A national education purchasing office is equipping technical colleges with collaborative robot arms and is tendering for an adaptive two-finger electric gripper to fit them. Students will pick up boxes, cable plugs, bottles and turned parts in one lesson. The gripper must therefore hold flat-sided parts squarely and also close round irregular ones, without a change of fingers.

Losing power must not drop the part. A teacher must be able to free a trapped part with ordinary keys, and replace worn gripping faces at the bench. The gripper's state must be visible from outside the cell. The rooms are dusty, with oily parts and splashed coolant, at 5 to 40 °C.

The wrist is to ISO 9409-1-50-4-M6. The arm's tool lead ends in an eight-pole M8 plug carrying 24 V, RS485, two inputs and two outputs.

The maker is a robot-accessory firm with machining, sheet-metal, moulding, printing and electronics shops. Its suppliers cast, forge, stamp, grind, wind springs, cut rubber and coat metals.

| Need | Target or limit |
|---|---|
| Volume | 1,000 a year |
| Tender price | at most €2,400 each |
| Opening | 0 to 95 mm |
| Grip | 45 to 160 N a finger, adjustable |
| Payload | 3 kg |
| Full closing stroke, empty | at most 0.9 s |
| Static push along one fingertip | 300 N |
| Closings round irregular parts | 80,000 |
| Mass | at most 1.0 kg |
| Length from wrist face | at most 225 mm |
| Width, fully open | at most 180 mm |
| Supply | 24 V, 19.2 W; 1.5 A peak |
| Protection | IP54 |

# The design

**Two grips from one push**

The brief asks for two different grips from one pair of fingers. Flat parts need pads that stay parallel over 95 mm. Irregular parts need tips that turn inward when something stops the finger. Jaws on rails would give the first grip simply, but not the second. A motor in each fingertip would give both, at the cost of mass, moving cables and price. I choose linkage fingers and one motor.

Each finger has an inner link from body pivot A to carrier pivot C, and a spring strut parallel to it from F to E. Both are 55 mm long, so they form a parallelogram that keeps the pad square. The drive pushes the carrier at D, through a 61 mm long link. If a part blocks the inner link, the push at D keeps turning the carrier, the strut stretches by up to 8 mm, and the tip curls.

The inner link's length trades tip movement against reach. It swings 39 mm out of upright at full opening. A 45 mm link would let the tip sink 22.6 mm, and 55 mm lets it sink 16.2 mm. At 70 mm it would sink only 11.9 mm, but the finger would be longer and heavier, and mass is already tight. I stay at 55.

The strut spring has 11 active coils of 1.25 mm stainless wire. It is 37 mm long when free and 27 mm when fitted. At 4.3 N/mm that gives 43 N on the stop and 78 N in the fullest curl. The wire then sees about 970 MPa (8 × 78 × 7.65 / (π × 1.25³), times 1.25 for curvature). That is high for repeated use, so the spring must be shot-peened, which the model doesn't state yet.

**Holding with the power off**

The jaws each travel 47.5 mm while the crosshead travels 33.4 mm. Two pads at 160 N therefore need 2 × 160 × 47.5 / 33.4 = 455 N of mean thrust before friction. The ratio changes along the stroke: I estimate 400 N when open and 660 N when shut, with pivot friction.

A ball screw would be efficient, but it runs backward under load and needs a brake. An 8 mm trapezoidal screw with 1.5 mm lead has a lead angle of 3.8°. With greased steel on bronze at a friction coefficient near 0.1, the friction angle is about 5.9°, so it locks. A two-start thread with 3 mm lead would give 7.5° and let go. The price of locking is an efficiency of about 39 percent.

The motor is a bought frameless unit, 43 mm across, with 0.2 N m rated and 0.55 N m peak torque. At the 4 A limit it gives 0.54 N m, or about 870 N of thrust, against the 660 N needed. Rated torque gives only about 320 N. Full grip is thus a brief squeeze, after which the screw holds without current. A planetary stage would allow a smaller motor, but 30 mm of gearbox would take the tips past 225 mm, and it costs money. I drive the screw directly.

Closing in 0.73 s takes 46 mm/s, or 1,840 rpm. At that speed 19.2 W supplies at most 0.10 N m, so fast travel is for empty fingers and the squeeze is slow.

Gripping pulls the screw toward the wrist. A double-row bearing near the finger pivots takes this thrust, so the motor end carries none. Its 6.1 kN static rating is seven times the thrust. The screw's weakest loaded section, the 4.6 mm relief under the locknut, sees 870 / 16.6 = 52 MPa from it. The locknut's preload loads this section too, and its tightening torque has to be worked out. The bearing sits in a 7075 bridge that also spans both A pins, so the screw's pull passes straight into them. The crosshead slides on two 4 mm hardened rods.

**Light fingers that survive a crash**

The links and carriers are 7075, milled, with bores reamed in line. Pins are hardened 420 stainless in bought dry bushes. Except at E these have flanges, which also take side thrust. The most loaded are at the crosshead: 770 N on two bushes 5 mm in bore and 4 mm long, or 19 MPa. Needle bearings would add width and price for little benefit at these speeds.

The 300 N push is the hard case. On an open finger it curls the tip until the strut's eye lands on pin D and bends the plunger, by my estimate with 8.2 N m. The M5 × 0.5 thread is 4.39 mm at its root, so the stress is 8,200 / 8.3 = 990 MPa. Ordinary 303 would bend. I use 17-4PH aged to H900, with a least yield of 1,170 MPa. I also omit the usual thread relief, because a 4.2 mm neck would raise the stress to about 1,130 MPa.

The pads are 1.5 mm nitrile, for the oil, bonded to separate fingertips. Two M3 screws and a dowel hold each fingertip, so worn faces change at the bench.

**A sealed room below an open linkage**

The arms must swing out through the sides of the body, and sealing them would need bellows. I seal only the room with motor and controller. A shaft seal and an O-ring close the motor housing. A foam gasket closes the base, two cords the seam, and a grommet the lamp's lead. The lamp board lies outside that room and is potted.

The body is two 6061 shells split through the screw's axis, so the complete drive lies down in one half before the other closes over it. Die-cast shells would be cheaper each, but I guess €60,000 for a pair of dies, or €60 a gripper over the first year, with the bores and seats still to machine. At 1,000 a year and this tender price, milling from plate wins. Most pocket corners have radii an ordinary cutter can reach.

The controller lies between motor and base. A magnet on the screw's end faces its angle sensor, and a thermal pad carries the motor bridge's heat into the base. Motor current sets the grip, which saves force sensors in the fingers. The M8 connector is on the back, 33.5 mm from the wrist face. Three short harnesses serve connector, motor and lamp, and none crosses a moving joint.

**Building and freeing it**

The drive is built on the motor housing: screw, rotor, crosshead with arms, bridge, then controller. It goes into the rear shell, where the leads of connector and lamp are plugged in and tacked down. The struts follow, then the front shell, base and palm. The remaining links are pinned from outside and clipped; a set screw holds the pin at E. The wrist flange stays on the arm, and the body drops between its ears and takes four side screws.

To free a part, the teacher removes the palm's four screws and turns the screw with a 3 mm hexagon key. The full stroke takes 22 turns. This needs a clear way to the palm: with the fingers nearly shut, the inner links cover its screws, and a thin part stays held until power returns.

**What the brief gets**

- Opening: met. The pads meet at 0, the fingers halt at 95 mm, and the buffer is at 96.
- Grip: to be tested. With good grease the thrust suffices for 160 N at both ends of the stroke, but a friction coefficient of 0.15 in the screw would use up the margin. Force control down to 45 N is open too. At 160 N the pads stay square only from about 3.5 mm short of their middle outward. A hard grip nearer the palm curls the tips, so flat parts aren't held squarely there. Either a spring with more preload has to be worked out, or the buyer must be asked whether light grips are enough there.
- Payload: to be tested with oily parts and a moving arm. At rest, 29.4 N over two pads at 160 N needs a coefficient of only 0.09.
- Closing time: 0.73 s at running speed leaves 0.17 s for ramps; to be tested.
- 300 N push: to be tested. The estimated margin is 1.2 on yield, for a rare static load only.
- 80,000 closings: to be tested. I estimate a fatigue margin of about 1.2, and only with peened springs.
- Holding without power: the screw locks by calculation; to be tested under vibration, and from 5 to 40 °C.
- Visible state: missed, as the one lamp is on the rear face and shows only from behind. The front shell needs a second lamp, potted like the first. Its outlet on the controller, and a way for its lead past the crosshead and across the seam, have to be worked out; whether the two show from the sides has to be tested.
- Freeing a part by hand: missed for thin parts; possible only where the palm is within reach. A caught finger would be held too, so the screw needs a second key drive, reached through the front shell between the links at any gap. Its room and the key's swing have to be worked out.
- Mass: missed. The body comes to 797 g and the fingers to 2 × 145 g, about 1.09 kg. Some 90 g, plus whatever the lamp and key drive add, must come out of the shells, base and wrist flange, by thinner walls or by magnesium. Their strength has to be worked out, and magnesium costs more and needs coating against coolant.
- Length: met, 200.8 mm of the 225 at its greatest, at a gap of 17 mm.
- Width: met, 162 mm with pads parallel and 165 mm curled, against 180. During the 300 N push I estimate 178 mm, too close to call until it is measured.
- Wrist: met in its sizes, with four M6 screws on a 50 mm circle, a 31.5 mm spigot and a 6 mm pin hole.
- Tool lead: met. The eight poles take 24 V, ground, two RS485 lines, two inputs and two outputs.
- Supply: 24 V. The 19.2 W mean and 1.5 A peak are to be tested.
- IP54: to be tested on the sealed room. The linkage itself stays open to dirt, so the 80,000 closings must be run with dust and coolant on its screw and bushes.
- Price and volume: not costed. One motor without gears, current sensing, bought bushes and undied shells serve the price. The machine hours for 1,000 a year have to be worked out, and from them the cost against €2,400.

Two trade-offs remain for the user. The robot must correct for the 16 mm that the tips sink in opening, and I expect about 0.4 mm of play at an empty pad.

The model that follows still has one lamp, one key access and its full weight. All three hold up its release, the key access first.

design.py (build123d, millimetres) builds the pieces and their assembly, and ends with product, the parts list, where each made piece names the folder of its shop programs. Its other words: bodies: what moves as one, the first standing still; joins: how the copies of a body hold; joints: a tree, each at 0 in the pose drawn; after: joints that move first; stops: copies that meet at the end of a range; loops: pins that close a linkage; couples: gears, screws, belts and cables; springs: their two ends; order: each copy with the way it comes from, and how far; show: about six seconds of the product at work; stands: false if it is held, hung or bolted down; mounted: what a wall, door or bench holds; part_of: the larger machine; in_place: wound, tied or threaded where it sits; carries: the load of its use; yearly: how many are made in a year; spec: the ratings, loads, sizes and flows of such a product; drives: what moves each axis; tools: tool points with their payload; harnesses: wires and cables with their ends, holds and runs, cut to length. Part 1 of 2:

FILE: design.py
"""Adaptive two-finger electric gripper, 95 mm stroke.

Sizes stand in the gripper's own frame: z from the mounting face to the tips, x the way the fingers open, y along the pins.
A brushless motor turns a self-locking screw; its nut carries a crosshead, which pushes one bent arm to each finger.
"""
import collections
import functools
import math

from build123d import *


# ---- Pose
HANG_HEIGHT = 228  # mounting face over the floor
GAP, GAP_OPEN = 35.5, 95  # between the pads
GAP_STOP = 96  # where the crosshead meets its buffer

# ---- Shop sizes
LEAD_IN = 0.3  # chamfer of bores, pins and handled edges
PIN_PLAY = 0.01  # g6: comes off the pins, dowels and rods that run in plastic bushes
PIN_SEAT = 0.02  # by which a clipped pin's seat is reamed under size, so that the pin turns only in its bushes
PRESS = 0.03  # by which a dowel's seat is reamed under size, and a bush is sold over size
SLIP = 0.02  # by which a hole that slips over a dowel or pin is reamed over size
PITCH = {2: 0.4, 2.5: 0.45, 3: 0.5, 4: 0.7, 6: 1}
CLEARANCE = {2: 2.2, 2.5: 2.9, 3: 3.4, 4: 4.5}
CAP_HEAD = {2: (3.8, 1.5), 2.5: (4.5, 2), 3: (5.5, 2.5), 4: (7, 3)}  # ISO 4762: head, key
COUNTERBORE = {2.5: 5, 3: 6, 4: 7.5}
POCKET_R = 3.5

# ---- Flanged plastic bushes; the flange is the thrust face, and play is the least by which the bore is over size once pressed in
Bush = collections.namedtuple("Bush", "bore outside length flange_d flange_t play")
LINK_BUSH = Bush(6, 7, 4.5, 11, 0.5, 0.01)  # at A and B, bore F10
CARRIER_BUSH = Bush(5, 7, 5, 11, 1, 0.02)  # at C and D, bore E10
DOWEL_BUSH = Bush(5, 6, 4, 10, 0.5, 0.01)  # at F and N, bore F10
GUIDE_BUSH = Bush(4, 5.5, 10, 8, 1, 0.02)  # on the rods, bore E10
END_PLAY = 0.1  # beside each flange

# ---- Flange, ISO 9409-1-50-4-M6
FLANGE_D, FLANGE_T = 67, 5
SPIGOT_D, SPIGOT_H = 31.5, 3.5
WRIST_CIRCLE, WRIST_HOLE, WRIST_SINK_D, WRIST_SINK_DEPTH = 50, 6.5, 12.5, 4.2
WRIST_PIN_D, WRIST_PIN_DEPTH = 6, 3.6  # H7 for the wrist's locating pin, midway between two screws; blind
EAR_T, EAR_TOP, EAR_PLAY = 6, 15, 0.03
EAR_LEAD = 0.6  # lead-in of the ears, and of the base between them
EAR_NOTCH = EAR_TOP + 0.1
SIDE_SCREW_Y, SIDE_SCREW_Z, SIDE_SCREW_SINK, SIDE_THREAD = 6.5, 10, 4.2, 7.5
FLANGE_DOWELS = [(-36.5, -2), (36.5, -2)]  # off centre: the body goes on one way only
DOWEL_D, DOWEL_L, DOWEL_DEPTH = 3, 6, 3.1
DOWEL_SLOT = 4  # in the base: the ears place it along x, the dowels only across

# ---- Body, outside
BODY_X, FRAME_Y, SHIELD_X, SHIELD_Y, FLARE_X, WAIST_X = 46.5, 14.3, 24.5, 25.3, 31.5, 29.5  # half sizes
SEAM_Z, BODY_TOP = 16.5, 131.5
BEVEL_W, BEVEL_H, BLEND_R = 3, 2.5, 1.5
FRAME_CORNERS = [(BODY_X, 39.5, 10), (WAIST_X, 59, 10), (WAIST_X, 83.5, 10), (44, 98, 5.5), (20, BODY_TOP, 10)]  # x, z, radius
SHIELD_CORNERS = [(SHIELD_X, 91.8, 10), (4.5, 106.8, 10)]
FLARE_CORNERS = [(FLARE_X, 26.5, 10), (SHIELD_X, 35, 10)]
FLARE_Y = SHIELD_Y - (FLARE_X - SHIELD_X + BEVEL_W) * BEVEL_H / BEVEL_W  # where the bevel meets the flare's wall
ARM_SLOT_Y, STRUT_SLOT_Y = 5.2, 6.7
CONNECTOR_AT, CONNECTOR_THREAD, CONNECTOR_PITCH = (36.5, 33.5), 10, 0.75  # M8 panel connector, IEC 61076-2-104
CONTACT_R, CONNECTOR_TAIL, CONNECTOR_H, INSERT_D, INSERT_L = 1.8, 7, 3, 5.4, 7
CONNECTOR_DEPTH, CONNECTOR_PAD_R = 5, 6.5
TOOL_PLUG_D, TOOL_PLUG_L, TOOL_PLUG_THREAD, TOOL_CABLE_D = 10, 32, 5.5, 4.5
TOOL_CABLE = [(18, 80, 31), (-20, 85, 22), (-38, 88, 3), (-47, 88, -19), (-49, 85, -39)]  # the start of its loop to the arm
LAMP_Z, LENS_D, LENS_H, LENS_SHANK = 66, 8, 1.6, 5

# ---- Body, inside
BULKHEAD_Z = (43.5, 48)  # wall between the sealed room and the linkage
ROOM_Y, SHIELD_ROOM_Y, WALL = 11.8, 22.8, 3
WING_ROOM = [(BODY_X - WALL, 0, 0), (BODY_X - WALL, 41, 7)]
MAIN_ROOM = [(WAIST_X - WALL, BULKHEAD_Z[1], POCKET_R), (WAIST_X - WALL, 95, POCKET_R)]
BRIDGE_ROOM = [(22, 85, 0), (22, 111, POCKET_R), (8, 121, POCKET_R)]
ARM_SLOT = [(24, BULKHEAD_Z[1], 0), (50, 63, 0), (50, 112, 0), (28, 112, 0), (30, 100, 1), (20, 100, 0)]
STRUT_SLOT = [(50, 100, 0), (50, 130, 0), (25, 130, 0), (29, 106, POCKET_R)]
SHELL_SCREWS = [(s * x, z) for x, z in ((32.5, 45.5), (16, 121.5)) for s in (-1, 1)]  # from the rear
SHELL_SCREW_SEAT, SHELL_THREAD = 10, 7
SHELL_DOWELS = [(-27.5, 46.5), (27.5, 46.5)]
SEAM_CORD, SEAM_GROOVE, SEAM_BENDS = 1.2, (1.5, 0.95), [(BODY_X - WALL / 2, 42.5, 8.5), (26, 42.5, 2), (22.8, 46, 2)]
BASE_SCREW_X, BASE_SCREW_Y, BASE_SCREW_SEAT, BASE_THREAD = 27, 15, 10.5, 7
GASKET_T, GASKET_SEAT, GASKET_LIP, GASKET_PLAY = 1, 0.65, 0.8, 0.15  # closed-cell foam
BASE_FLOOR, BASE_SHELF = 7.5, 12.9
BASE_WINDOW = [(24.7, 10.8, 2), (14.7, 20.8, POCKET_R)]
BASE_WELL_X, BASE_SHELF_X = 29.5, 39
BASE_TRENCH_W, BASE_TRENCH_Z = 5, 10.3  # under the pins of the motor's socket
HEAT_PAD_X, HEAT_PAD_W, HEAT_PAD_T, HEAT_PAD_Z = -13, 12, 1.5, 12.1
WIRE_WAY_AT, WIRE_WAY_D, WIRE_WAY_L = (-26, 7.7, WING_ROOM[1][1]), 6, 14  # the lamp's lead passes with its plug on
WIRE_SEAL, WIRE_SEAL_HEAD = (2.3, 6.6, 4), (7.4, 1)
WIRE_BAY = (-19.5, 53)  # keeps that lead clear of the crosshead
RELEASE_WAY_D = 8  # under the palm, for a key that turns the screw by hand

# ---- Palm
PALM_L, PALM_W, PALM_T, PALM_R, PALM_BEVEL = 32, 21, 3, 2.5, 1
PALM_GROOVE_R, PALM_GROOVE_DEPTH = 15, 1.7
PALM_SCREW_X, PALM_SCREW_Y, PALM_SINK_D, PALM_THREAD = 11, 5.5, 5.6, 5.8

# ---- Linkage: A body, B knuckle, C, D and E carrier, F strut, N crosshead
PIVOT_A = Vector(16, 106)
INNER_L, SHORT_L, LONG_L = 55, 37, 61  # A to C, A to B, B to D
CARRIER_D, CARRIER_E, CARRIER_ANGLE = 12, 22, -20  # from C
BIG_PIN, BIG_EYE_R = LINK_BUSH.bore, 5.75  # at A and B
PIN, EYE_R = CARRIER_BUSH.bore, 5.5  # at the other pivots
STRUT_PIN_D, STRUT_BUSH_L = PIN - 0.02, 4  # f7, in wrapped bushes at E
CHEEK_T, NECK_R = 4.75, 3.2
FORK_LEAD = (1.5, 0.5)  # lead-in for the carrier at the tips of the cheeks
SHORT_W, LONG_W, INNER_W = 8.5, 8, 9.25
LINK_GAP, DOWEL_GAP = LINK_BUSH.flange_t + END_PLAY, DOWEL_BUSH.flange_t + END_PLAY
CARRIER_W = 17.5
CHEEK_Y = CARRIER_W / 2 + CARRIER_BUSH.flange_t + END_PLAY  # inner faces of the cheeks at B, C and D
SHORT_Y = FRAME_Y + LINK_GAP
FORK_Y = SHORT_Y + CHEEK_T + LINK_GAP  # inner faces of the inner link at A
WINDOW_R = 2.6  # corners between cheeks and webs
LONG_WEB, LONG_WEB_LAND, LONG_WEB_SLOPE = (8, 29.5), 1.6, 25
INNER_CRANK, INNER_CRANK_INSIDE = (27.7, 39.6), 25.6
INNER_WEB, INNER_WEB_BACK, INNER_WEB_SLOPE = (32, 48), (35, 39), 38  # on the gripping face, on the back
CLIP = {5: (4.8, 0.6, 1.1, 2.5, 1.7, 0.8, 1), 6: (5.7, 0.7, 1.3, 2.7, 2.4, 1.5, 1.2)}  # DIN 471: groove, thickness, ring, lug, its width, gap, hole
CLIP_PLAY, PIN_RIM = 0.1, 1

# ---- Drive arm
ARM_W, ARM_T, ARM_BEND_R = 9.5, 10, 3.2
ARM_BOSS = 2 * (CHEEK_Y - LINK_GAP)
ARM_LEGS = [(7.5, 0), (20.5, 30), (19, 76)]  # length and direction from N, when open
PIVOT_N_X = 16

# ---- Carrier, fingertip and pad
LEDGE_Z, TONGUE_X, TONGUE_T, TONGUE_H = 5.8, -0.5, 5, 9  # from C
TIP_SCREW_PITCH, TIP_SCREW_Z, TIP_HOLE, TIP_SINK = 10, 4.5, 3.5, 3.2
CARRIER_SLOT_W, CARRIER_SLOT_SLOPE = 7.5, 38  # the slope
CAP_POCKET_D, CAP_POCKET_AT = 13, (6, -12.1, 0)  # in the carrier's back: the middle of its floor, from C
TIP_L, TIP_W, TIP_T, TIP_R, RIB_END, PAD_T = 34, 21, 5.5, 5.5, 26, 1.5
TIP_PLAY = 0.1  # at the ledge and at the rib: the dowel alone places the fingertip
LOCK_WASHER = (3.1, 5.6, 1)  # DIN 7980 M3

# ---- Spring strut, along it from F
BARREL_D, BARREL_END, CAP_END = 12, 44.5, 46
BARREL_NOSE, BARREL_FLATS, BARREL_FLAT_END = 4.7, 2 * (ARM_SLOT_Y - DOWEL_GAP), 8
BARREL_BORE, BARREL_FLOOR = 9.25, 9
CAP_THREAD, CAP_PITCH, CAP_DEPTH, CAP_RELIEF, CAP_FLATS = 10, 0.75, 5.5, (8.8, 1.5), 11
PLUNGER_Z, PLUNGER_HEAD, PLUNGER_COLLAR_D, PLUNGER_D, PLUNGER_THREAD_L = 9.5, (9.1, 2.5), 6.2, 5, 6
PLUNGER_PITCH, PLUNGER_SLOT, PLUNGER_PLAY = 0.5, 1.5, 0.04
WRAP = 8  # the strut's travel as the tip curls; a wide open finger that is pushed back ends sooner, with the eye on pin D
SPRING_WIRE, SPRING_D, SPRING_COILS, SPRING_FREE = 1.25, 8.9, 11, 37  # 43 N on the stop, 78 N in the fullest wrap
SPRING_Z = (PLUNGER_Z + PLUNGER_HEAD[1], BARREL_END - CAP_DEPTH)
EYE_T, EYE_THREAD = 7, 8.5  # the thread's depth

# ---- Motor and its housing
STATOR_D, STATOR_BORE, STACK_L, WINDING_H, STATOR_RIM, STATOR_Z = 43, 28, 12, 3.2, 1.5, 24.5
ROTOR_D, ROTOR_BORE, ROTOR_L, SLOTS, POLES = 27.2, 19, 14, 12, 14
ROTOR_Z = STATOR_Z + (STACK_L - ROTOR_L) / 2
HOUSING_Z, HOUSING_SEAT, HOUSING_CEILING, HOUSING_SHOULDER, HOUSING_TOP = 21, 25, 40.5, 43, 49
HOUSING_D, HOUSING_NECK_D, HOUSING_FLANGE_D, HOUSING_SQUARE, HOUSING_PLAY = 45.6, 38, 59.5, 46, 0.3
HOUSING_DECK, BUFFER = BULKHEAD_Z[1], (16, 22, 1.5)  # the buffer lies round the housing's boss and stands 0.5 over it
HOUSING_LUG_X, HOUSING_LUG_W, LEAD_NOTCH_W, MOTOR_SCREW_XY, MOTOR_THREAD = 27.5, 19, 6.5, 19, 7
ORING_BORE, ORING_CORD, ORING_Z, ORING_GROOVE = 35.5, 1.5, 46, (35.6, 2)
SEAL, SEAL_Z = (8, 12, 3), 45.2
PILOT_BEARING, PILOT_BEARING_Z = (6, 8.9, 15, 5), 39.9  # 696: bore, inner ring, outside, width
HUB_COLLAR_D, HUB_TOP, HUB_RECESS_D, HUB_SEAT = 21, 38.9, 12.5, 27
KEY_W, KEY_L, KEY_DEPTH, KEY_Z = 2, 8, 1.2, 33  # DIN 6885 A
MAGNET, MAGNET_Z, MAGNET_NUT_D, MAGNET_NUT_FLATS = (6, 2.5), 17.5, 11.5, (10, 3.5)

# ---- Screw, nut, crosshead and bridge
SCREW_D, SCREW_LEAD, SCREW_ROOT, SCREW_THREAD_Z = 8, 1.5, 6.2, (52, 98.8)  # Tr 8 x 1.5, ISO 2904
FLANK_ANGLE = 30  # the nut's thread stands at its nominal size, without the standard's 0.15 over the crests
JOURNAL_D, SCREW_Z, TAIL_THREAD, TAIL_PITCH = 6, (20.3, 120), 5, 0.5
TAIL_RELIEF, HEAD_RELIEF = (4.2, 26, 27.5), (4.6, 110.3, 112.3)  # diameter, from, to
RELEASE_KEY, RELEASE_DEPTH, RELEASE_CORE = 3, 3, 4  # hexagon socket in the screw's tip
GREASE_GROOVE = (9, 5, 6.5)  # in the nut: diameter, from, to
NUT_D, NUT_FLANGE, NUT_LOBE_D, NUT_SCREW_R, NUT_ANGLE, NUT_SINK = 12, (14, 4), 6, 10, 55, 2.8
CROSSHEAD_T, CROSSHEAD_Y, CROSSHEAD_FORK_X, NUT_PLAY = 11, 10, 9.4, 0.2
CROSSHEAD_FORK_Y, PIVOT_DOWEL_L = ARM_T / 2 + DOWEL_GAP, 2 * CROSSHEAD_Y
ROD_D, ROD_L, ROD_Y, ROD_Z, LUG_R = GUIDE_BUSH.bore, 58, 13.5, 42.5, 4.25
THRUST_BEARING, THRUST_WASHER = (6, 12, 19, 12), (8.5, 1)  # two rows of balls in angular contact
BRIDGE_Y, BRIDGE_Z, BRIDGE_FOOT_X, BRIDGE_LUG_TOP, BRIDGE_BORE = 11.2, 96, 11, 101, 15
BRIDGE_TOP = PIVOT_A.Y + EYE_R
THRUST_TOP = BRIDGE_TOP + 0.3  # the outer ring stands proud, so that the retainer clamps it
THRUST_SEAT = THRUST_TOP - THRUST_BEARING[3]
BRIDGE_ROOM_Y, BRIDGE_ROD_HOLE = BRIDGE_Y + 0.05, ROD_D + 0.1  # the bridge only steadies the rods; the housing sets their pitch
RETAINER_L, RETAINER_W, RETAINER_T, RETAINER_SCREWS = 27, 22, 2, (21, 15)

# ---- Boards
BOARD_Z, BOARD_T, STANDOFF_H, STANDOFF_STUD, STANDOFFS = 13.4, 1.6, 6, 4, (50, 13)
BOARD_CORNERS = [(38.3, 10.1, 3), (24.2, 10.1, 2), (14.2, 20.1, 3)]
LAMP_BOARD, LAMP_BOARD_T, LAMP_BOARD_X = (17, 10, 4), 1, -4  # length, width and corner; thickness; its middle from the lens
LAMP_RIM_Y, LAMP_LEDGE_Y = 19, 21.5  # of the well in which that board is potted
LAMP_WALL, LAMP_PLAY, LAMP_LEDGE = 1.7, 0.2, 0.8  # from the board's edge
LAMP_PADS_X, LAMP_PAD_PITCH, LAMP_WIRE_D = -9, 1.5, 0.8
INLET_SOCKET, MOTOR_SOCKET, LAMP_SOCKET = (32.9, 0), (-35.5, -0.3), (-33.5, 6.05)

# ---- The work: a cable plug in its socket
SOCKET, PLUG, PLUG_NOSE = (18, 20, 26), (8.5, 14, 15), (4.5, 12, 10)  # the nose, USB A
PLUG_STEP, PLUG_GRIP, PLUG_DIMPLE, PLUG_DIMPLE_PITCH = (6, 7.5), (7.5, 12), 1.2, 3
BOOT_D, BOOT_L, BOOT_RIBS, CORD_D, CORD_R, CORD_ANGLE = 7, 9, 3, 4, 36, 55

UP = (Align.CENTER, Align.CENTER, Align.MIN)
DOWN = (Align.CENTER, Align.CENTER, Align.MAX)


# ---- Linkage geometry
def polar(length, angle):
    return Vector(length, 0).rotate(Axis.Z, angle)


def heading(start, end):
    return math.degrees(math.atan2(end.Y - start.Y, end.X - start.X))


def opening(side, other, opposite):
    """A triangle's angle between two of its sides."""
    return math.degrees(math.acos((side**2 + other**2 - opposite**2) / (2 * side * other)))


def arm_line():
    """The drive arm's centre line from N, and its pivot B, whose boss is flush with the outer edge."""
    points = [Vector(0, 0)]
    for length, angle in ARM_LEGS:
        points.append(points[-1] + polar(length, angle))
    return points, points[-1] + polar(EYE_R - ARM_W / 2, ARM_LEGS[-1][1] + 90)


def pivots(gap, wrap=0):
    """One finger's pivots, as x and z: the inner link stands as for that gap between parallel pads, and the strut is drawn out by wrap."""
    out = gap / 2 + PAD_T + TIP_T - TONGUE_X - PIVOT_A.X
    c, f = PIVOT_A + Vector(out, math.sqrt(INNER_L**2 - out**2)), PIVOT_A + polar(CARRIER_E, CARRIER_ANGLE)
    carrier = heading(c, f) + opening(CARRIER_E, (f - c).length, INNER_L + wrap) if wrap else CARRIER_ANGLE
    d = c + polar(CARRIER_D, carrier)
    b = PIVOT_A + polar(SHORT_L, heading(PIVOT_A, d) - opening(SHORT_L, (d - PIVOT_A).length, LONG_L))
    n = Vector(PIVOT_N_X, b.Y - math.sqrt(ARM_B.length**2 - (b.X - PIVOT_N_X) ** 2))
    return {"A": PIVOT_A, "B": b, "C": c, "D": d, "E": c + polar(CARRIER_E, carrier), "F": f, "N": n}


ARM_POINTS, ARM_B = arm_line()
P, STOP, SHUT = pivots(GAP), pivots(GAP_STOP), pivots(0)
CROSSHEAD_PIN_Z = STOP["N"].Y - HOUSING_DECK - BUFFER[2]
CROSSHEAD_Z = P["N"].Y - CROSSHEAD_PIN_Z
CARRIER_HOLES = [polar(length, CARRIER_ANGLE) for length in (0, CARRIER_D, CARRIER_E)]


# ---- Sketch and hole helpers
def rounded(corners):
    """A polygon through corners (x, y, radius)."""
    turn = sum(a[0] * b[1] - b[0] * a[1] for a, b in zip(corners, [*corners[1:], corners[0]]))
    with BuildSketch() as polygon:
        Polygon(*[c[:2] for c in (corners if turn > 0 else corners[::-1])], align=None)
        for x, y, radius in corners:
            if radius:
                fillet(polygon.vertices().sort_by_distance((x, y, 0))[0], radius)
    return polygon.sketch


def both_sides(corners):
    return [*corners, *[(-x, y, r) for x, y, r in corners[::-1]]]


def both_ends(corners):
    return [*[(x, -y, r) for x, y, r in corners[::-1]], *corners]


def at_y(y):
    """The plane for sketches in x and z; its normal points to -y."""
    return Plane.XZ.offset(-y)


def mouth(point, normal):
    """The place of a hole or screw in a face with that outward normal."""
    return Location(Plane(point, z_dir=normal))


def hole(d, depth, lead=LEAD_IN):
    """A hole with a chamfered mouth at each of the current locations."""
    Cylinder(d / 2, depth, align=DOWN, mode=Mode.SUBTRACT)
    if lead:
        Cone(d / 2, d / 2 + lead, lead, align=DOWN, mode=Mode.SUBTRACT)


def core_depth(d, depth):
    return depth + 2 * PITCH[d]


def tapped(d, depth):
    hole(d, depth, 0.1)
    hole(d - PITCH[d], core_depth(d, depth), 0)


def reamed(d, depth, tight=0.0):
    """A blind reamed hole; the pin stops on the step to the drilled core."""
    hole(d - tight, depth)
    hole(d - 0.2, depth + 0.6, 0)


def through(d, points, z0, z1):
    """Bores along z, chamfered at both ends."""
    for z, way in ((z0, -1), (z1, 1)):
        with Locations(*[mouth(Vector(p) + Vector(0, 0, z), (0, 0, way)) for p in points]):
            hole(d, z1 - z0)


def turned(steps):
    """Half the section of a turned piece, through corners (diameter, z) or (diameter, z, chamfer)."""
    with BuildSketch(Plane.XZ) as section:
        add(rounded([(d / 2, z, 0) for d, z, *_ in steps]))
        for d, z, *size in steps:
            if size:
                chamfer(section.vertices().sort_by_distance((d / 2, z, 0))[0], size[0])
    return section.sketch


def link_outline(length, r0, r1, width, side):
    """Two eyes joined by a bar. The edge on that side (1: +y) runs into both eyes; the other is set back."""
    lean = math.degrees(math.acos((r0 - r1) / length))
    back, end = side * (r0 - width), Vector(length, 0)
    necks = [Vector(math.sqrt(r0**2 - back**2), back), Vector(length - math.sqrt(r1**2 - back**2), back)]
    with BuildSketch() as outline:
        with BuildLine():
            edge = Line(polar(r0, side * lean), end + polar(r1, side * lean))
            ThreePointArc(edge @ 1, (length + r1, 0), necks[1])
            Line(necks[1], necks[0])
            ThreePointArc(necks[0], (-r0, 0), edge @ 0)
        make_face()
        fillet([outline.vertices().sort_by_distance(p)[0] for p in necks], NECK_R)
    return outline.sketch


# ---- Body
def frame_outline():
    return rounded(both_sides([(BODY_X, 0, 0), *FRAME_CORNERS]))


def shield_outline():
    return rounded(both_sides([(SHIELD_X, 0, 0), *SHIELD_CORNERS]))


def flare_outline():
    return rounded(both_sides([(FLARE_X, 0, 0), *FLARE_CORNERS, *SHIELD_CORNERS]))


def bevelled(outline, height):
    with BuildPart() as slab:
        extrude(Plane.XZ * outline, amount=height, dir=(0, 1, 0))
        top = slab.faces().sort_by(Axis.Y)[-1]
        chamfer(top.edges().sort_by(Axis.Z)[1:], BEVEL_W, BEVEL_H, reference=top)
    return slab.part


def shield_room():
    with BuildSketch() as room:
        add(shield_outline())
        offset(amount=-WALL)
        Rectangle(2 * BODY_X, 2 * BULKHEAD_Z[1], mode=Mode.SUBTRACT)
        fillet(room.vertices().group_by(Axis.Y)[0], POCKET_R)
    return room.sketch


def flange_recess():
    half = HOUSING_SQUARE / 2 + HOUSING_PLAY
    return rounded(both_sides(both_ends([(half, half, POCKET_R)])))


@functools.cache
def shell_blank():
    """What the two shells share. The seam lies on y = 0, the shield toward +y."""
    with BuildPart() as shell:
        extrude(Plane.XZ * flare_outline(), amount=SHIELD_Y, dir=(0, 1, 0))
        roof = rounded(both_sides([(FLARE_X, 0, 0), (FLARE_X, FLARE_Y, 0), (SHIELD_X - BEVEL_W, SHIELD_Y, 0)]))
        extrude(roof, amount=LAMP_Z, mode=Mode.INTERSECT)
        add(bevelled(shield_outline(), SHIELD_Y))
        add(bevelled(frame_outline(), FRAME_Y))
        root = at_y(FRAME_Y) * flare_outline().wire()
        flat = shell.edges().filter_by_position(Axis.Y, FRAME_Y - 0.01, FRAME_Y + 0.01)
        fillet([e for e in flat if (e @ 0.5).Z > 1 and root.distance_to(e @ 0.5) < 0.01], BLEND_R)
        split(bisect_by=Plane.XY.offset(SEAM_Z))

        # rooms for the wiring, the crosshead and the bridge; slots for the arms and struts
        for corners, depth in ((WING_ROOM, ROOM_Y), (MAIN_ROOM, ROOM_Y), (BRIDGE_ROOM, BRIDGE_ROOM_Y), (ARM_SLOT, ARM_SLOT_Y)):
            extrude(Plane.XZ * rounded(both_sides(corners)), amount=depth, dir=(0, 1, 0), mode=Mode.SUBTRACT)
        for side in (-1, 1):
            extrude(Plane.XZ * rounded([(side * x, z, r) for x, z, r in STRUT_SLOT]), amount=STRUT_SLOT_Y, dir=(0, 1, 0), mode=Mode.SUBTRACT)
        extrude(Plane.XZ * shield_room(), amount=SHIELD_ROOM_Y, dir=(0, 1, 0), mode=Mode.SUBTRACT)

        # seat of the motor housing
        Cylinder(HOUSING_NECK_D / 2, BULKHEAD_Z[1] + 1, align=UP, mode=Mode.SUBTRACT)
        Cylinder(HOUSING_D / 2 + HOUSING_PLAY, BULKHEAD_Z[0], align=UP, mode=Mode.SUBTRACT)
        extrude(flange_recess(), amount=HOUSING_SEAT, mode=Mode.SUBTRACT)

        for side in (-1, 1):
            with Locations(*[mouth((side * PIVOT_A.X, y, PIVOT_A.Y), (0, way, 0)) for y, way in ((BRIDGE_ROOM_Y, -1), (FRAME_Y, 1))]):
                hole(BIG_PIN - PIN_SEAT, FRAME_Y - BRIDGE_ROOM_Y)
            with Locations(mouth((side * MOTOR_SCREW_XY, MOTOR_SCREW_XY, HOUSING_SEAT), (0, 0, -1))):
                tapped(2.5, MOTOR_THREAD)
            with Locations(mouth((side * BASE_SCREW_X, BASE_SCREW_Y, SEAM_Z), (0, 0, -1))):
                tapped(3, BASE_THREAD)
            with Locations(mouth((side * PALM_SCREW_X, PALM_SCREW_Y, BODY_TOP), (0, 0, 1))):
                tapped(2.5, PALM_THREAD)
        with Locations((0, 0, BODY_TOP)):
            hole(RELEASE_WAY_D, BODY_TOP - SCREW_Z[1], 0)
    return shell.part


def seat_sizes(rear):
    """How tight a shell's dowel seats are, and how deep at F and at the seam. The dowels bottom in the rear shell, and the front one slips on."""
    spare = 0 if rear else DOWEL_DEPTH - DOWEL_L / 2
    return PRESS if rear else -SLIP, PIVOT_DOWEL_L / 2 - ARM_SLOT_Y + spare, DOWEL_L / 2 + spare


def dowel_seats(rear):
    """In a shell: for the struts' pivots, and for the dowels across the seam."""
    tight, pivot_depth, seam_depth = seat_sizes(rear)
    with Locations(*[mouth((side * P["F"].X, ARM_SLOT_Y, P["F"].Y), (0, -1, 0)) for side in (-1, 1)]):
        reamed(PIN, pivot_depth, tight)
    with Locations(*[mouth((x, 0, z), (0, -1, 0)) for x, z in SHELL_DOWELS]):
        reamed(DOWEL_D, seam_depth, tight)


def seam_line(side=1):
    """Where a cord seals the seam, from the base's gasket to the motor's O-ring."""
    corners = [(SEAM_BENDS[0][0], SEAM_Z, 0), *SEAM_BENDS, (HOUSING_NECK_D / 2, ORING_Z, 0), (HOUSING_NECK_D / 2, SEAM_Z, 0)]
    edges = (Plane.XZ * rounded([(side * x, z, r) for x, z, r in corners])).edges()
    return Wire(edges.sort_by_distance((side * HOUSING_NECK_D / 2, 0, SEAM_Z))[2:])


def wing_floor():
    """The deep part of the rear shell's wiring room; the rest stays thick for the connector's thread."""
    (wall, _, _), (_, ceiling, corner) = WING_ROOM
    x, z = (c - CONNECTOR_PAD_R for c in CONNECTOR_AT)
    return rounded([(wall, 0, 0), (wall, z, POCKET_R), (x, z, CONNECTOR_PAD_R), (x, ceiling, POCKET_R), (-wall, ceiling, corner), (-wall, 0, 0)])


def lamp_outline(margin=0.0):
    """The lamp board's outline about the lens, grown by margin."""
    length, width, corner = LAMP_BOARD
    with BuildSketch() as outline:
        with Locations((LAMP_BOARD_X, 0)):
            RectangleRounded(length + 2 * margin, width + 2 * margin, corner + margin)
    return outline.sketch


def wire_bay():
    """Widens the room under the rear shield."""
    x, z = WIRE_BAY
    with BuildSketch() as bay:
        SlotCenterPoint((x + POCKET_R, z), (x, z), 2 * POCKET_R)
    return bay.sketch


def make_front_shell():
    with BuildPart() as shell:
        add(shell_blank())
        dowel_seats(rear=False)
        with Locations(*[mouth((x, 0, z), (0, -1, 0)) for x, z in SHELL_SCREWS]):
            tapped(3, SHELL_THREAD)
    return shell.part


def make_rear_shell():
    with BuildPart() as shell:
        add(shell_blank())
        pad = rounded(both_sides(WING_ROOM)) - wing_floor()
        extrude(at_y(ROOM_Y) * pad, amount=ROOM_Y - FRAME_Y + CONNECTOR_DEPTH, dir=(0, -1, 0))
        dowel_seats(rear=True)
        for side in (-1, 1):
            groove = Face(seam_line(side).offset_2d(SEAM_GROOVE[0] / 2))
            extrude(groove, amount=SEAM_GROOVE[1], dir=(0, 1, 0), mode=Mode.SUBTRACT)
        with Locations(*[mouth((x, FRAME_Y, z), (0, 1, 0)) for x, z in SHELL_SCREWS]):
            CounterBoreHole(CLEARANCE[3] / 2, COUNTERBORE[3] / 2, FRAME_Y - SHELL_SCREW_SEAT, FRAME_Y)
        with Locations(mouth((CONNECTOR_AT[0], FRAME_Y, CONNECTOR_AT[1]), (0, 1, 0))):
            hole(CONNECTOR_THREAD, CONNECTOR_DEPTH, 0)
        with Locations(mouth((0, SHIELD_Y, LAMP_Z), (0, 1, 0))):
            hole(LENS_SHANK, SHIELD_Y - SHIELD_ROOM_Y)

        # the lamp's well, with a ledge for its board; the way for its lead
        rim = at_y(LAMP_RIM_Y) * Pos(0, LAMP_Z)
        extrude(rim * lamp_outline(LAMP_WALL), amount=LAMP_RIM_Y - SHIELD_ROOM_Y)
        extrude(rim * lamp_outline(LAMP_PLAY), amount=LAMP_RIM_Y - LAMP_LEDGE_Y, mode=Mode.SUBTRACT)
        extrude(rim * lamp_outline(-LAMP_LEDGE), amount=LAMP_RIM_Y - SHIELD_ROOM_Y, mode=Mode.SUBTRACT)
        extrude(at_y(ROOM_Y) * wire_bay(), amount=ROOM_Y - SHIELD_ROOM_Y, mode=Mode.SUBTRACT)
        with Locations(mouth(WIRE_WAY_AT, (0, 0, -1))):
            hole(WIRE_WAY_D, WIRE_WAY_L)
    return shell.part


def base_outline():
    return rounded(both_sides(both_ends([
        (BODY_X, FRAME_Y - BEVEL_H, 0), (BODY_X - BEVEL_W, FRAME_Y, 0), (FLARE_X, FRAME_Y, BLEND_R),
        (FLARE_X, FLARE_Y, 0), (SHIELD_X - BEVEL_W, SHIELD_Y, 0)])))


def base_window(half_length):
    return rounded(both_sides(both_ends([(half_length, BASE_WINDOW[0][1], POCKET_R), *BASE_WINDOW])))


def gasket_outline(inset):
    with BuildSketch() as outline:
        add(base_outline())
        offset(amount=-inset - POCKET_R)
        offset(amount=POCKET_R)
    return outline.sketch


def base_trench():
    with BuildSketch() as trench:
        SlotCenterPoint((-BASE_WELL_X, 0), (MOTOR_SOCKET[0], 0), BASE_TRENCH_W)
    return trench.sketch


def dowel_slots():
    with BuildSketch() as slots:
        with Locations(*FLANGE_DOWELS):
            SlotOverall(DOWEL_SLOT, DOWEL_D + SLIP)
    return slots.sketch


def make_base():
    with BuildPart() as base:
        extrude(Plane.XY.offset(FLANGE_T) * base_outline(), amount=SEAM_Z - FLANGE_T)
        with Locations((-BODY_X, 0, 0), (BODY_X, 0, 0)):
            Box(2 * (EAR_T + EAR_PLAY), 2 * SHIELD_Y, EAR_NOTCH, align=UP, mode=Mode.SUBTRACT)
        foot = base.edges().group_by(Axis.Z)[0].sort_by(Axis.X)
        chamfer([foot[0], foot[-1]], EAR_LEAD)
        top = Plane.XY.offset(SEAM_Z)
        extrude(top * gasket_outline(GASKET_LIP), amount=-GASKET_SEAT, mode=Mode.SUBTRACT)
        extrude(top * base_window(BASE_SHELF_X), amount=BASE_SHELF - SEAM_Z, mode=Mode.SUBTRACT)
        extrude(top * base_window(BASE_WELL_X), amount=BASE_FLOOR - SEAM_Z, mode=Mode.SUBTRACT)
        extrude(top * base_trench(), amount=BASE_TRENCH_Z - SEAM_Z, mode=Mode.SUBTRACT)
        with BuildSketch(Plane.XY.offset(BASE_FLOOR)):  # takes the heat of the motor bridge
            with Locations((HEAT_PAD_X, 0)):
                RectangleRounded(HEAT_PAD_W + 1, HEAT_PAD_W + 1, 1)
        extrude(amount=HEAT_PAD_Z - BASE_FLOOR)
        with Locations(mouth((0, 0, FLANGE_T), (0, 0, -1))), GridLocations(2 * BASE_SCREW_X, 2 * BASE_SCREW_Y, 2, 2):
            CounterBoreHole(CLEARANCE[3] / 2, COUNTERBORE[3] / 2, BASE_SCREW_SEAT - FLANGE_T, SEAM_Z)
        extrude(Plane.XY.offset(FLANGE_T) * dowel_slots(), amount=DOWEL_DEPTH, mode=Mode.SUBTRACT)
        chamfer(base.edges(Select.LAST).group_by(Axis.Z)[0], LEAD_IN)
        with Locations(*side_screws(BODY_X - EAR_T - EAR_PLAY)):
            tapped(4, SIDE_THREAD)
    return base.part


def side_screws(x):
    return [mouth((side * x, y, SIDE_SCREW_Z), (side, 0, 0)) for side in (-1, 1) for y in (-SIDE_SCREW_Y, SIDE_SCREW_Y)]


def make_gasket():
    with BuildPart() as gasket:
        with BuildSketch():
            add(gasket_outline(GASKET_LIP + GASKET_PLAY))
            add(base_window(BASE_SHELF_X), mode=Mode.SUBTRACT)
            with GridLocations(2 * BASE_SCREW_X, 2 * BASE_SCREW_Y, 2, 2):
                Circle(CLEARANCE[3] / 2, mode=Mode.SUBTRACT)
        extrude(amount=GASKET_T)
    return gasket.part


def make_flange():
    with BuildPart() as flange:
        with BuildSketch() as plan:
            Circle(FLANGE_D / 2)
            add(rounded(both_sides(both_ends([(BODY_X, FRAME_Y - BEVEL_H, 0), (BODY_X - BEVEL_W, FRAME_Y, 0)]))))
            fillet(plan.vertices().filter_by_position(Axis.X, -FLANGE_D / 2, FLANGE_D / 2), POCKET_R)
        extrude(amount=EAR_TOP)
        with Locations((0, 0, FLANGE_T)):
            Box(2 * (BODY_X - EAR_T), 2 * FLANGE_D, EAR_TOP, align=UP, mode=Mode.SUBTRACT)
        chamfer(flange.edges().group_by(Axis.Z)[-1].filter_by(Axis.Y).sort_by(Axis.X)[1:3], EAR_LEAD)
        Cylinder(SPIGOT_D / 2, SPIGOT_H, align=DOWN)
        chamfer(flange.edges().sort_by(Axis.Z)[0], 2 * LEAD_IN)
        cone = (WRIST_SINK_D - WRIST_HOLE) / 2
        with Locations((0, 0, FLANGE_T - WRIST_SINK_DEPTH + cone)), PolarLocations(WRIST_CIRCLE / 2, 4, 45):
            CounterSinkHole(WRIST_HOLE / 2, WRIST_SINK_D / 2, FLANGE_T, 90)
        with Locations(mouth((WRIST_CIRCLE / 2, 0, 0), (0, 0, -1))):
            reamed(WRIST_PIN_D, WRIST_PIN_DEPTH)
        with Locations(*[(x, y, FLANGE_T) for x, y in FLANGE_DOWELS]):
            reamed(DOWEL_D, DOWEL_L / 2, PRESS)
        with Locations(*side_screws(BODY_X)):
            CounterBoreHole(CLEARANCE[4] / 2, COUNTERBORE[4] / 2, SIDE_SCREW_SINK, EAR_T)
    return flange.part


def make_palm():
    with BuildPart() as palm:
        with BuildSketch():
            RectangleRounded(PALM_L, PALM_W, PALM_R)
        extrude(amount=PALM_T)
        chamfer(palm.edges().group_by(Axis.Z)[-1], PALM_BEVEL)
        with Locations((0, 0, PALM_T - PALM_GROOVE_DEPTH + PALM_GROOVE_R)):
            Cylinder(PALM_GROOVE_R, 2 * PALM_W, rotation=(90, 0, 0), mode=Mode.SUBTRACT)
        with Locations((0, 0, PALM_T)), GridLocations(2 * PALM_SCREW_X, 2 * PALM_SCREW_Y, 2, 2):
            CounterSinkHole(CLEARANCE[2.5] / 2, PALM_SINK_D / 2, PALM_T, 90)
    return palm.part


def make_lens():
    shank, length = LENS_SHANK - 0.1, SHIELD_Y - SHIELD_ROOM_Y
    with BuildPart() as lens:
        revolve(turned([(0, -length), (shank, -length, LEAD_IN), (shank, 0), (LENS_D, 0), (LENS_D, LENS_H, LENS_H / 2), (0, LENS_H)]), Axis.Z)
    return lens.part


# ---- Fingers: each link lies along x from its first pivot, with the pins along z and the gripping side toward +y
def make_short_link():
    with BuildPart() as link:
        extrude(link_outline(SHORT_L, BIG_EYE_R, BIG_EYE_R, SHORT_W, -1), amount=CHEEK_T / 2, both=True)
        chamfer(link.edges().filter_by(Plane.XY), LEAD_IN)
        through(LINK_BUSH.outside, [(0, 0), (SHORT_L, 0)], -CHEEK_T / 2, CHEEK_T / 2)
    return link.part


def scoop(point, angle):
    """Cuts a web back to the slope through point; what lies left of the slope's direction goes."""
    way, left = polar(1, angle), polar(1, angle + 90)
    with BuildSketch(Plane(Vector(point) + left * CHEEK_Y * 2, x_dir=left, z_dir=way)) as channel:
        RectangleRounded(4 * CHEEK_Y, 2 * CHEEK_Y, WINDOW_R)
    extrude(channel.sketch, amount=2 * CHEEK_Y, both=True, mode=Mode.SUBTRACT)


def fork_lead(eye):
    """Flares the gap between the cheeks beyond their eyes at x = eye."""
    (length, width), tip = FORK_LEAD, eye + EYE_R
    return Plane.XZ * rounded(both_ends([(2 * tip, CHEEK_Y + 2 * width, 0), (tip + length, CHEEK_Y + 2 * width, 0), (tip - length, CHEEK_Y, 0)]))


def make_long_link():
    with BuildPart() as link:
        extrude(link_outline(LONG_L, BIG_EYE_R, EYE_R, LONG_W, -1), amount=FRAME_Y, both=True)
        chamfer(link.edges().filter_by(Plane.XY), LEAD_IN)
        with BuildSketch(Plane.XZ):
            with Locations((LONG_WEB[0] - LONG_L / 2, 0), (LONG_WEB[1] + LONG_L / 2, 0)):
                RectangleRounded(LONG_L, 2 * CHEEK_Y, WINDOW_R)
        extrude(amount=LONG_W, both=True, mode=Mode.SUBTRACT)
        scoop((LONG_WEB[1], LONG_WEB_LAND - BIG_EYE_R), -LONG_WEB_SLOPE)  # room for the strut
        extrude(fork_lead(LONG_L), amount=EYE_R, both=True, mode=Mode.SUBTRACT)
        for cheek in ((-FRAME_Y, -CHEEK_Y), (CHEEK_Y, FRAME_Y)):
            through(LINK_BUSH.outside, [(0, 0)], *cheek)
        through(PIN - PIN_SEAT, [(LONG_L, 0)], -FRAME_Y, FRAME_Y)
    return link.part


def fork_half_width(x):
    """Between the inner link's cranks."""
    return FORK_Y - (x - INNER_CRANK_INSIDE) * (FORK_Y - CHEEK_Y) / (INNER_CRANK[1] - INNER_CRANK[0])


def crank_plan():
    """The inner link, seen on its gripping face."""
    wide, (first, second) = FORK_Y + CHEEK_T, INNER_CRANK
    return rounded(both_ends([(INNER_L + 2 * EYE_R, FRAME_Y, 0), (second, FRAME_Y, NECK_R), (first, wide, NECK_R), (-2 * EYE_R, wide, 0)]))


def make_inner_link():
    wide, back, end = FORK_Y + CHEEK_T, BIG_EYE_R - INNER_W, INNER_WEB[1] - CHEEK_T
    with BuildPart() as fork:  # the opening that straddles the body
        plan = both_ends([(end, fork_half_width(end), 0), (INNER_CRANK_INSIDE, FORK_Y, POCKET_R), (-2 * EYE_R, FORK_Y, 0)])
        extrude(Plane.XZ * rounded(plan), amount=INNER_W, both=True)
        lean = heading(Vector(INNER_WEB_BACK[0], back), Vector(INNER_WEB[0], BIG_EYE_R))
        split(bisect_by=Plane((INNER_WEB_BACK[0], back, 0), z_dir=polar(1, lean + 90)))
        fillet(fork.faces().sort_by(Axis.X)[-1].edges().filter_by(Axis.Z, reverse=True), WINDOW_R)
    with BuildPart() as link:
        extrude(link_outline(INNER_L, BIG_EYE_R, EYE_R, INNER_W, 1), amount=wide, both=True)
        extrude(Plane.XZ * crank_plan(), amount=INNER_W, both=True, mode=Mode.INTERSECT)
        add(fork.part, mode=Mode.SUBTRACT)
        with BuildSketch(Plane.XZ):
            with Locations((INNER_WEB[1] + INNER_L / 2, 0)):
                RectangleRounded(INNER_L, 2 * CHEEK_Y, WINDOW_R)
        extrude(amount=INNER_W, both=True, mode=Mode.SUBTRACT)
        scoop((INNER_WEB_BACK[1], back), 180 + INNER_WEB_SLOPE)  # room for the carrier
        extrude(fork_lead(INNER_L), amount=EYE_R, both=True, mode=Mode.SUBTRACT)
        for cheek in ((-wide, -FORK_Y), (FORK_Y, wide)):
            through(LINK_BUSH.outside, [(0, 0)], *cheek)
        through(PIN - PIN_SEAT, [(INNER_L, 0)], -FRAME_Y, FRAME_Y)
    return link.part


def arm_edge(side):
    """The drive arm's inner (1) or outer (-1) edge."""
    angles = [angle for _, angle in ARM_LEGS]
    turns = zip(ARM_POINTS, [angles[0], *angles], [*angles, angles[-1]])
    edge = [(p + polar(ARM_W / 2 / math.cos(math.radians(b - a) / 2), (a + b) / 2 + side * 90), a != b) for p, a, b in turns]
    return [(p.X, p.Y, ARM_BEND_R * bent) for p, bent in edge]


def make_drive_arm():
    with BuildPart() as arm:
        with BuildSketch() as outline:
            add(rounded([*arm_edge(-1), *arm_edge(1)[::-1]]))
            Circle(ARM_W / 2)
            with Locations(ARM_B):
                Circle(EYE_R)
            neck = ARM_POINTS[-1] + Vector(-ARM_W / 3, ARM_W / 2).rotate(Axis.Z, ARM_LEGS[-1][1])
            fillet(outline.vertices().sort_by_distance(neck)[0], ARM_BEND_R)
        extrude(amount=ARM_T / 2, both=True)
        chamfer(arm.edges().filter_by(Plane.XY), LEAD_IN)
        with Locations(ARM_B):
            Cylinder(EYE_R, ARM_BOSS)
        rims = arm.edges().sort_by(Axis.Z)
        chamfer([rims[0], rims[-1]], LEAD_IN)
        through(DOWEL_BUSH.outside, [(0, 0)], -ARM_T / 2, ARM_T / 2)
        through(BIG_PIN - PIN_SEAT, [ARM_B], -ARM_BOSS / 2, ARM_BOSS / 2)
    return arm.part


def carrier_slot():
    """For the strut's eye. Its floor slopes through D, so that the eye swings clear in the fullest wrap."""
    high = polar(2 * EYE_R, 90 - CARRIER_SLOT_SLOPE)
    slot = rounded([(high.X, high.Y, 0), (-high.X, -high.Y, 0), (CARRIER_E, -high.Y, 0), (CARRIER_E, high.Y, 0)])
    return Pos(CARRIER_HOLES[1]) * Rot(0, 0, CARRIER_ANGLE) * slot


def make_carrier():
    """Built about C, with x outward and y toward the tip."""
    outer, top, ledge = TONGUE_X + TONGUE_T, LEDGE_Z + TONGUE_H, LEDGE_Z - TIP_PLAY
    side, end = polar(EYE_R, CARRIER_ANGLE + 90), CARRIER_HOLES[2]
    neck = side + polar((outer - side.X) / math.cos(math.radians(CARRIER_ANGLE)), CARRIER_ANGLE)
    with BuildPart() as carrier:
        with BuildSketch() as outline:
            with BuildLine():
                Polyline((-EYE_R, 0), (-EYE_R, top), (outer, top), neck, end + side)
                ThreePointArc(end + side, end + polar(EYE_R, CARRIER_ANGLE), end - side)
                Line(end - side, -side)
                RadiusArc(-side, (-EYE_R, 0), EYE_R)
            make_face()
            fillet(outline.vertices().sort_by_distance(neck)[0], POCKET_R)
        extrude(amount=CARRIER_W / 2, both=True)
        chamfer(carrier.edges().filter_by(Plane.XY), LEAD_IN)
        with Locations((TONGUE_X, ledge)):
            Box(2 * EYE_R, 2 * TONGUE_H, 2 * CARRIER_W, align=(Align.MAX, Align.MIN, Align.CENTER), mode=Mode.SUBTRACT)  # seat of the fingertip
        extrude(carrier_slot(), amount=CARRIER_SLOT_W / 2, both=True, mode=Mode.SUBTRACT)
        with Locations(mouth(CAP_POCKET_AT, (-1, 0, 0))):
            Cylinder(CAP_POCKET_D / 2, CARRIER_E, align=UP, mode=Mode.SUBTRACT)  # clears the strut's cap when the open finger is pushed back
        through(CARRIER_BUSH.outside, CARRIER_HOLES, -CARRIER_W / 2, CARRIER_W / 2)
        with Locations(*[mouth((outer, top - TIP_SCREW_Z, way * TIP_SCREW_PITCH / 2), (1, 0, 0)) for way in (-1, 1)]):
            CounterBoreHole(TIP_HOLE / 2, COUNTERBORE[3] / 2, TIP_SINK, TONGUE_T)
        with Locations(mouth((TONGUE_X, top - TIP_SCREW_Z, 0), (-1, 0, 0))):
            reamed(DOWEL_D, DOWEL_DEPTH)
    return carrier.part


def tip_outline():
    return rounded(both_sides([(TIP_W / 2, 0, 0), (TIP_W / 2, TIP_L, TIP_R)]))


def make_fingertip():
    """Built with its pad's face on z = 0 and its foot on y = 0."""
    with BuildPart() as tip:
        extrude(tip_outline(), amount=TIP_T)
        chamfer(tip.edges().filter_by(Plane.XY).group_by(Axis.Z)[-1], LEAD_IN)
        start, back = TONGUE_H + TIP_PLAY, TIP_T + TONGUE_T
        rib = [(start, TIP_T, 0), (RIB_END, TIP_T, 0), (RIB_END - TONGUE_T, back, 0), (start, back, 0)]
        extrude(Plane.YZ * rounded(rib), amount=CARRIER_W / 2, both=True)
        with Locations((0, TONGUE_H - TIP_SCREW_Z, TIP_T)):
            reamed(DOWEL_D, DOWEL_L / 2, PRESS)
            with GridLocations(TIP_SCREW_PITCH, 0, 2, 1):
                hole(3, TIP_T, 0.1)
    return tip.part


def make_pad():
    with BuildPart() as pad:
        extrude(tip_outline(), amount=PAD_T)
    return pad.part


# ---- Spring strut: along z from F, with the pins along y
def barrel_side():
    """The barrel's round nose, seen along the pin."""
    with BuildSketch(Plane.XZ) as side:
        with Locations((0, -BARREL_NOSE)):
            SlotOverall(2 * BARREL_END, BARREL_D + 0.1, rotation=90, align=(Align.MIN, Align.CENTER))
    return side.sketch


def make_barrel():
    with BuildPart() as barrel:
        with Locations((0, 0, BARREL_END)):
            Cylinder(BARREL_D / 2, BARREL_END + BARREL_D, align=DOWN)
        extrude(barrel_side(), amount=BARREL_D, both=True, mode=Mode.INTERSECT)
        with Locations((0, 0, BARREL_FLAT_END)), GridLocations(0, BARREL_FLATS + BARREL_D, 1, 2):
            Box(BARREL_D, BARREL_D, 2 * BARREL_D, align=DOWN, mode=Mode.SUBTRACT)
        with Locations(*[mouth((0, way * BARREL_FLATS / 2, 0), (0, way, 0)) for way in (-1, 1)]):
            hole(DOWEL_BUSH.outside, BARREL_FLATS)
        with Locations((0, 0, BARREL_END)):
            hole(BARREL_BORE, BARREL_END - BARREL_FLOOR, 0)
            hole(CAP_THREAD, CAP_DEPTH + 2 * CAP_PITCH, 0.1)
    return barrel.part

def make_cap():
    relief, width = CAP_RELIEF
    with BuildPart() as cap:
        revolve(turned([
            (PLUNGER_D, SPRING_Z[1], LEAD_IN), (CAP_THREAD, SPRING_Z[1], 0.5), (CAP_THREAD, BARREL_END - width), (relief, BARREL_END - width),
            (relief, BARREL_END), (BARREL_D, BARREL_END), (BARREL_D, CAP_END, LEAD_IN), (PLUNGER_D, CAP_END)]), Axis.Z)
        Box(2 * BARREL_D, CAP_FLATS, 2 * INNER_L, mode=Mode.INTERSECT)
    return cap.part


def make_plunger():
    """The stem's end is threaded with no relief, and is tightened into the eye like a stud."""
    stem, stop, end = PLUNGER_D - PLUNGER_PLAY, SPRING_Z[1] - WRAP, CAP_END + PLUNGER_THREAD_L
    with BuildPart() as plunger:
        revolve(turned([
            (0, PLUNGER_Z), (PLUNGER_HEAD[0], PLUNGER_Z, LEAD_IN), (PLUNGER_HEAD[0], SPRING_Z[0]), (PLUNGER_COLLAR_D, SPRING_Z[0]),
            (PLUNGER_COLLAR_D, stop), (stem, stop), (stem, end, 0.5), (0, end)]), Axis.Z)
        with Locations((0, 0, PLUNGER_Z)):
            Box(BARREL_D, PLUNGER_SLOT, PLUNGER_SLOT, align=UP, mode=Mode.SUBTRACT)  # for a screwdriver
    return plunger.part


def make_eye():
    with BuildPart() as eye:
        with BuildSketch(Plane.XZ) as outline:
            with Locations((0, INNER_L)):
                Circle(EYE_R)
                Rectangle(EYE_T, INNER_L - CAP_END, align=(Align.CENTER, Align.MAX))
            fillet(outline.vertices().group_by(Axis.Y)[1], POCKET_R)
        extrude(amount=EYE_T / 2, both=True)
        with Locations(*[mouth((0, way * EYE_T / 2, INNER_L), (0, way, 0)) for way in (-1, 1)]):
            hole(PIN, EYE_T)
        with Locations(mouth((0, 0, CAP_END), (0, 0, -1))):
            hole(PLUNGER_D, EYE_THREAD, 0)
        with Locations((0, 0, INNER_L + EYE_R)):
            hole(3, EYE_R, 0)  # set screw on pin E
    return eye.part


def make_spring():
    return ring(SPRING_D - 2 * SPRING_WIRE, SPRING_D, SPRING_Z[1] - SPRING_Z[0])


# ---- Pivot pins, the clipped ones about their middles, the plain ones from one end
def clipped_pin(size, grip):
    """A pin with a DIN 471 groove on each side of the links, which reach to grip."""
    d, (groove, clip, *_) = size - PIN_PLAY, CLIP[size]
    flank = grip + clip + CLIP_PLAY
    end = flank + PIN_RIM
    half = [(d, grip), (groove, grip), (groove, flank), (d, flank), (d, end, LEAD_IN), (0, end)]
    with BuildPart() as pin:
        revolve(turned([*[(d, -z, *size) for d, z, *size in half[::-1]], *half]), Axis.Z)
    return pin.part


def make_body_pin():
    return clipped_pin(BIG_PIN, FORK_Y + CHEEK_T)


def make_knuckle_pin():
    return clipped_pin(BIG_PIN, SHORT_Y + CHEEK_T)


def make_carrier_pin():
    return clipped_pin(PIN, FRAME_Y)


def make_strut_pin():
    return dowel(STRUT_PIN_D, CARRIER_W)


def make_pivot_dowel():
    return dowel(PIN - PIN_PLAY, PIVOT_DOWEL_L)


# ---- Drive
def lead_way():
    """Where the phase leads turn up through the housing's lug."""
    with BuildSketch() as slot:
        with Locations((-HOUSING_SQUARE / 2, 0)):
            SlotOverall(2 * LEAD_NOTCH_W, LEAD_NOTCH_W, align=(Align.MAX, Align.CENTER))
    return slot.sketch


def make_motor_housing():
    neck, (groove, width) = HOUSING_NECK_D - 0.06, ORING_GROOVE
    seat, rim, stack_top = STATOR_D + 0.05, STATOR_D - STATOR_RIM, STATOR_Z + STACK_L
    bearing, bearing_top, seal_top = PILOT_BEARING[2] + 0.01, SEAL_Z, SEAL_Z + SEAL[2]  # this bearing floats along the screw
    half = HOUSING_SQUARE / 2
    with BuildPart() as housing:
        revolve(turned([
            (seat, HOUSING_Z, LEAD_IN), (HOUSING_FLANGE_D, HOUSING_Z), (HOUSING_FLANGE_D, HOUSING_SEAT), (HOUSING_D, HOUSING_SEAT),
            (HOUSING_D, HOUSING_SHOULDER, 0.5), (neck, HOUSING_SHOULDER), (neck, ORING_Z - width / 2), (groove, ORING_Z - width / 2),
            (groove, ORING_Z + width / 2), (neck, ORING_Z + width / 2), (neck, HOUSING_DECK, LEAD_IN),
            (BUFFER[0], HOUSING_DECK), (BUFFER[0], HOUSING_TOP, LEAD_IN), (SCREW_D + 1, HOUSING_TOP),
            (SCREW_D + 1, seal_top), (SEAL[1], seal_top), (SEAL[1], bearing_top, LEAD_IN), (bearing, bearing_top),
            (bearing, HOUSING_CEILING, LEAD_IN), (rim, HOUSING_CEILING), (rim, stack_top), (seat, stack_top)]), Axis.Z)
        plan = both_sides(both_ends([(HOUSING_LUG_X, HOUSING_LUG_W / 2, 0), (half, HOUSING_LUG_W / 2, POCKET_R), (half, half, 0)]))
        extrude(rounded(plan), amount=2 * HOUSING_TOP, mode=Mode.INTERSECT)
        with Locations((-half, 0, 0)):
            Box(half, LEAD_NOTCH_W, STATOR_Z, align=UP, mode=Mode.SUBTRACT)  # way out for the phase leads
        extrude(lead_way(), amount=HOUSING_SEAT, mode=Mode.SUBTRACT)
        with Locations(mouth((0, 0, HOUSING_Z), (0, 0, -1))):
            with GridLocations(2 * MOTOR_SCREW_XY, 2 * MOTOR_SCREW_XY, 2, 2):
                hole(CLEARANCE[2.5], HOUSING_SEAT - HOUSING_Z, 0)
            with GridLocations(*STANDOFFS, 2, 2):
                hole(2.5, HOUSING_SEAT - HOUSING_Z, 0.1)
        with Locations((0, -ROD_Y, HOUSING_DECK), (0, ROD_Y, HOUSING_DECK)):
            reamed(ROD_D, HOUSING_DECK - ROD_Z, PRESS)
    return housing.part


def make_rotor_hub():
    seat, top = ROTOR_BORE - 0.04, ROTOR_Z + ROTOR_L
    with BuildPart() as hub:
        revolve(turned([
            (JOURNAL_D, HUB_SEAT, LEAD_IN), (HUB_RECESS_D, HUB_SEAT), (HUB_RECESS_D, ROTOR_Z), (seat, ROTOR_Z, 0.5), (seat, top), (HUB_COLLAR_D, top),
            (HUB_COLLAR_D, HUB_TOP), (JOURNAL_D, HUB_TOP, LEAD_IN)]), Axis.Z)
        Box(JOURNAL_D / 2 + KEY_W / 2, KEY_W, HOUSING_TOP, align=(Align.MIN, Align.CENTER, Align.MIN), mode=Mode.SUBTRACT)
    return hub.part


def make_magnet_nut():
    pocket, floor = MAGNET[0] + 0.05, MAGNET_Z + MAGNET[1]
    with BuildPart() as nut:
        revolve(turned([
            (pocket, MAGNET_Z, LEAD_IN), (MAGNET_NUT_D, MAGNET_Z, 0.5), (MAGNET_NUT_D, HUB_SEAT, 0.5),
            (TAIL_THREAD, HUB_SEAT), (TAIL_THREAD, floor), (pocket, floor)]), Axis.Z)
        with Locations((0, 0, MAGNET_Z)), GridLocations(0, MAGNET_NUT_FLATS[0] + MAGNET_NUT_D, 1, 2):
            Box(MAGNET_NUT_D, MAGNET_NUT_D, MAGNET_NUT_FLATS[1], align=UP, mode=Mode.SUBTRACT)
    return nut.part


def make_lead_screw():
    (tail, t0, t1), (head, h0, h1), (start, end) = TAIL_RELIEF, HEAD_RELIEF, SCREW_THREAD_Z
    with BuildPart() as screw:
        revolve(turned([
            (0, SCREW_Z[0]), (TAIL_THREAD, SCREW_Z[0], 0.4), (TAIL_THREAD, t0), (tail, t0), (tail, t1), (JOURNAL_D, t1, LEAD_IN),
            (JOURNAL_D, PILOT_BEARING_Z + PILOT_BEARING[3]), (SEAL[0], PILOT_BEARING_Z + PILOT_BEARING[3], LEAD_IN),
            (SEAL[0], HOUSING_TOP - 0.2), (JOURNAL_D, HOUSING_TOP - 0.2), (JOURNAL_D, start), (SCREW_D, start), (SCREW_D, end, LEAD_IN),
            (JOURNAL_D, end), (JOURNAL_D, h0), (head, h0), (head, h1), (6, h1), (6, SCREW_Z[1], 0.6), (0, SCREW_Z[1])]), Axis.Z)
        with BuildSketch(Plane.YZ.offset(JOURNAL_D / 2 - KEY_DEPTH)):
            with Locations((0, KEY_Z)):
                SlotOverall(KEY_L, KEY_W, rotation=90)
        extrude(amount=KEY_W, mode=Mode.SUBTRACT)
        with Locations((0, 0, SCREW_Z[1])):
            hole(RELEASE_KEY, RELEASE_CORE, 0)
        extrude(hexagon(RELEASE_KEY, SCREW_Z[1]), amount=-RELEASE_DEPTH, mode=Mode.SUBTRACT)
    return screw.part


def nut_flange(play=0.0):
    """The nut's oval flange: a lobe for each screw."""
    hub, lobe = NUT_FLANGE[0] / 2 + play, NUT_LOBE_D / 2 + play
    angle, centre = math.degrees(math.acos((hub - lobe) / NUT_SCREW_R)), Vector(NUT_SCREW_R, 0)
    with BuildSketch() as oval:
        with BuildLine():
            for way in (1, -1):
                Line(polar(hub, -angle) * way, (centre + polar(lobe, -angle)) * way)
                CenterArc(centre * way, lobe, 90 - 90 * way - angle, 2 * angle)
                Line((centre + polar(lobe, angle)) * way, polar(hub, angle) * way)
                CenterArc((0, 0), hub, 90 - 90 * way + angle, 180 - 2 * angle)
        make_face()
    return oval.sketch
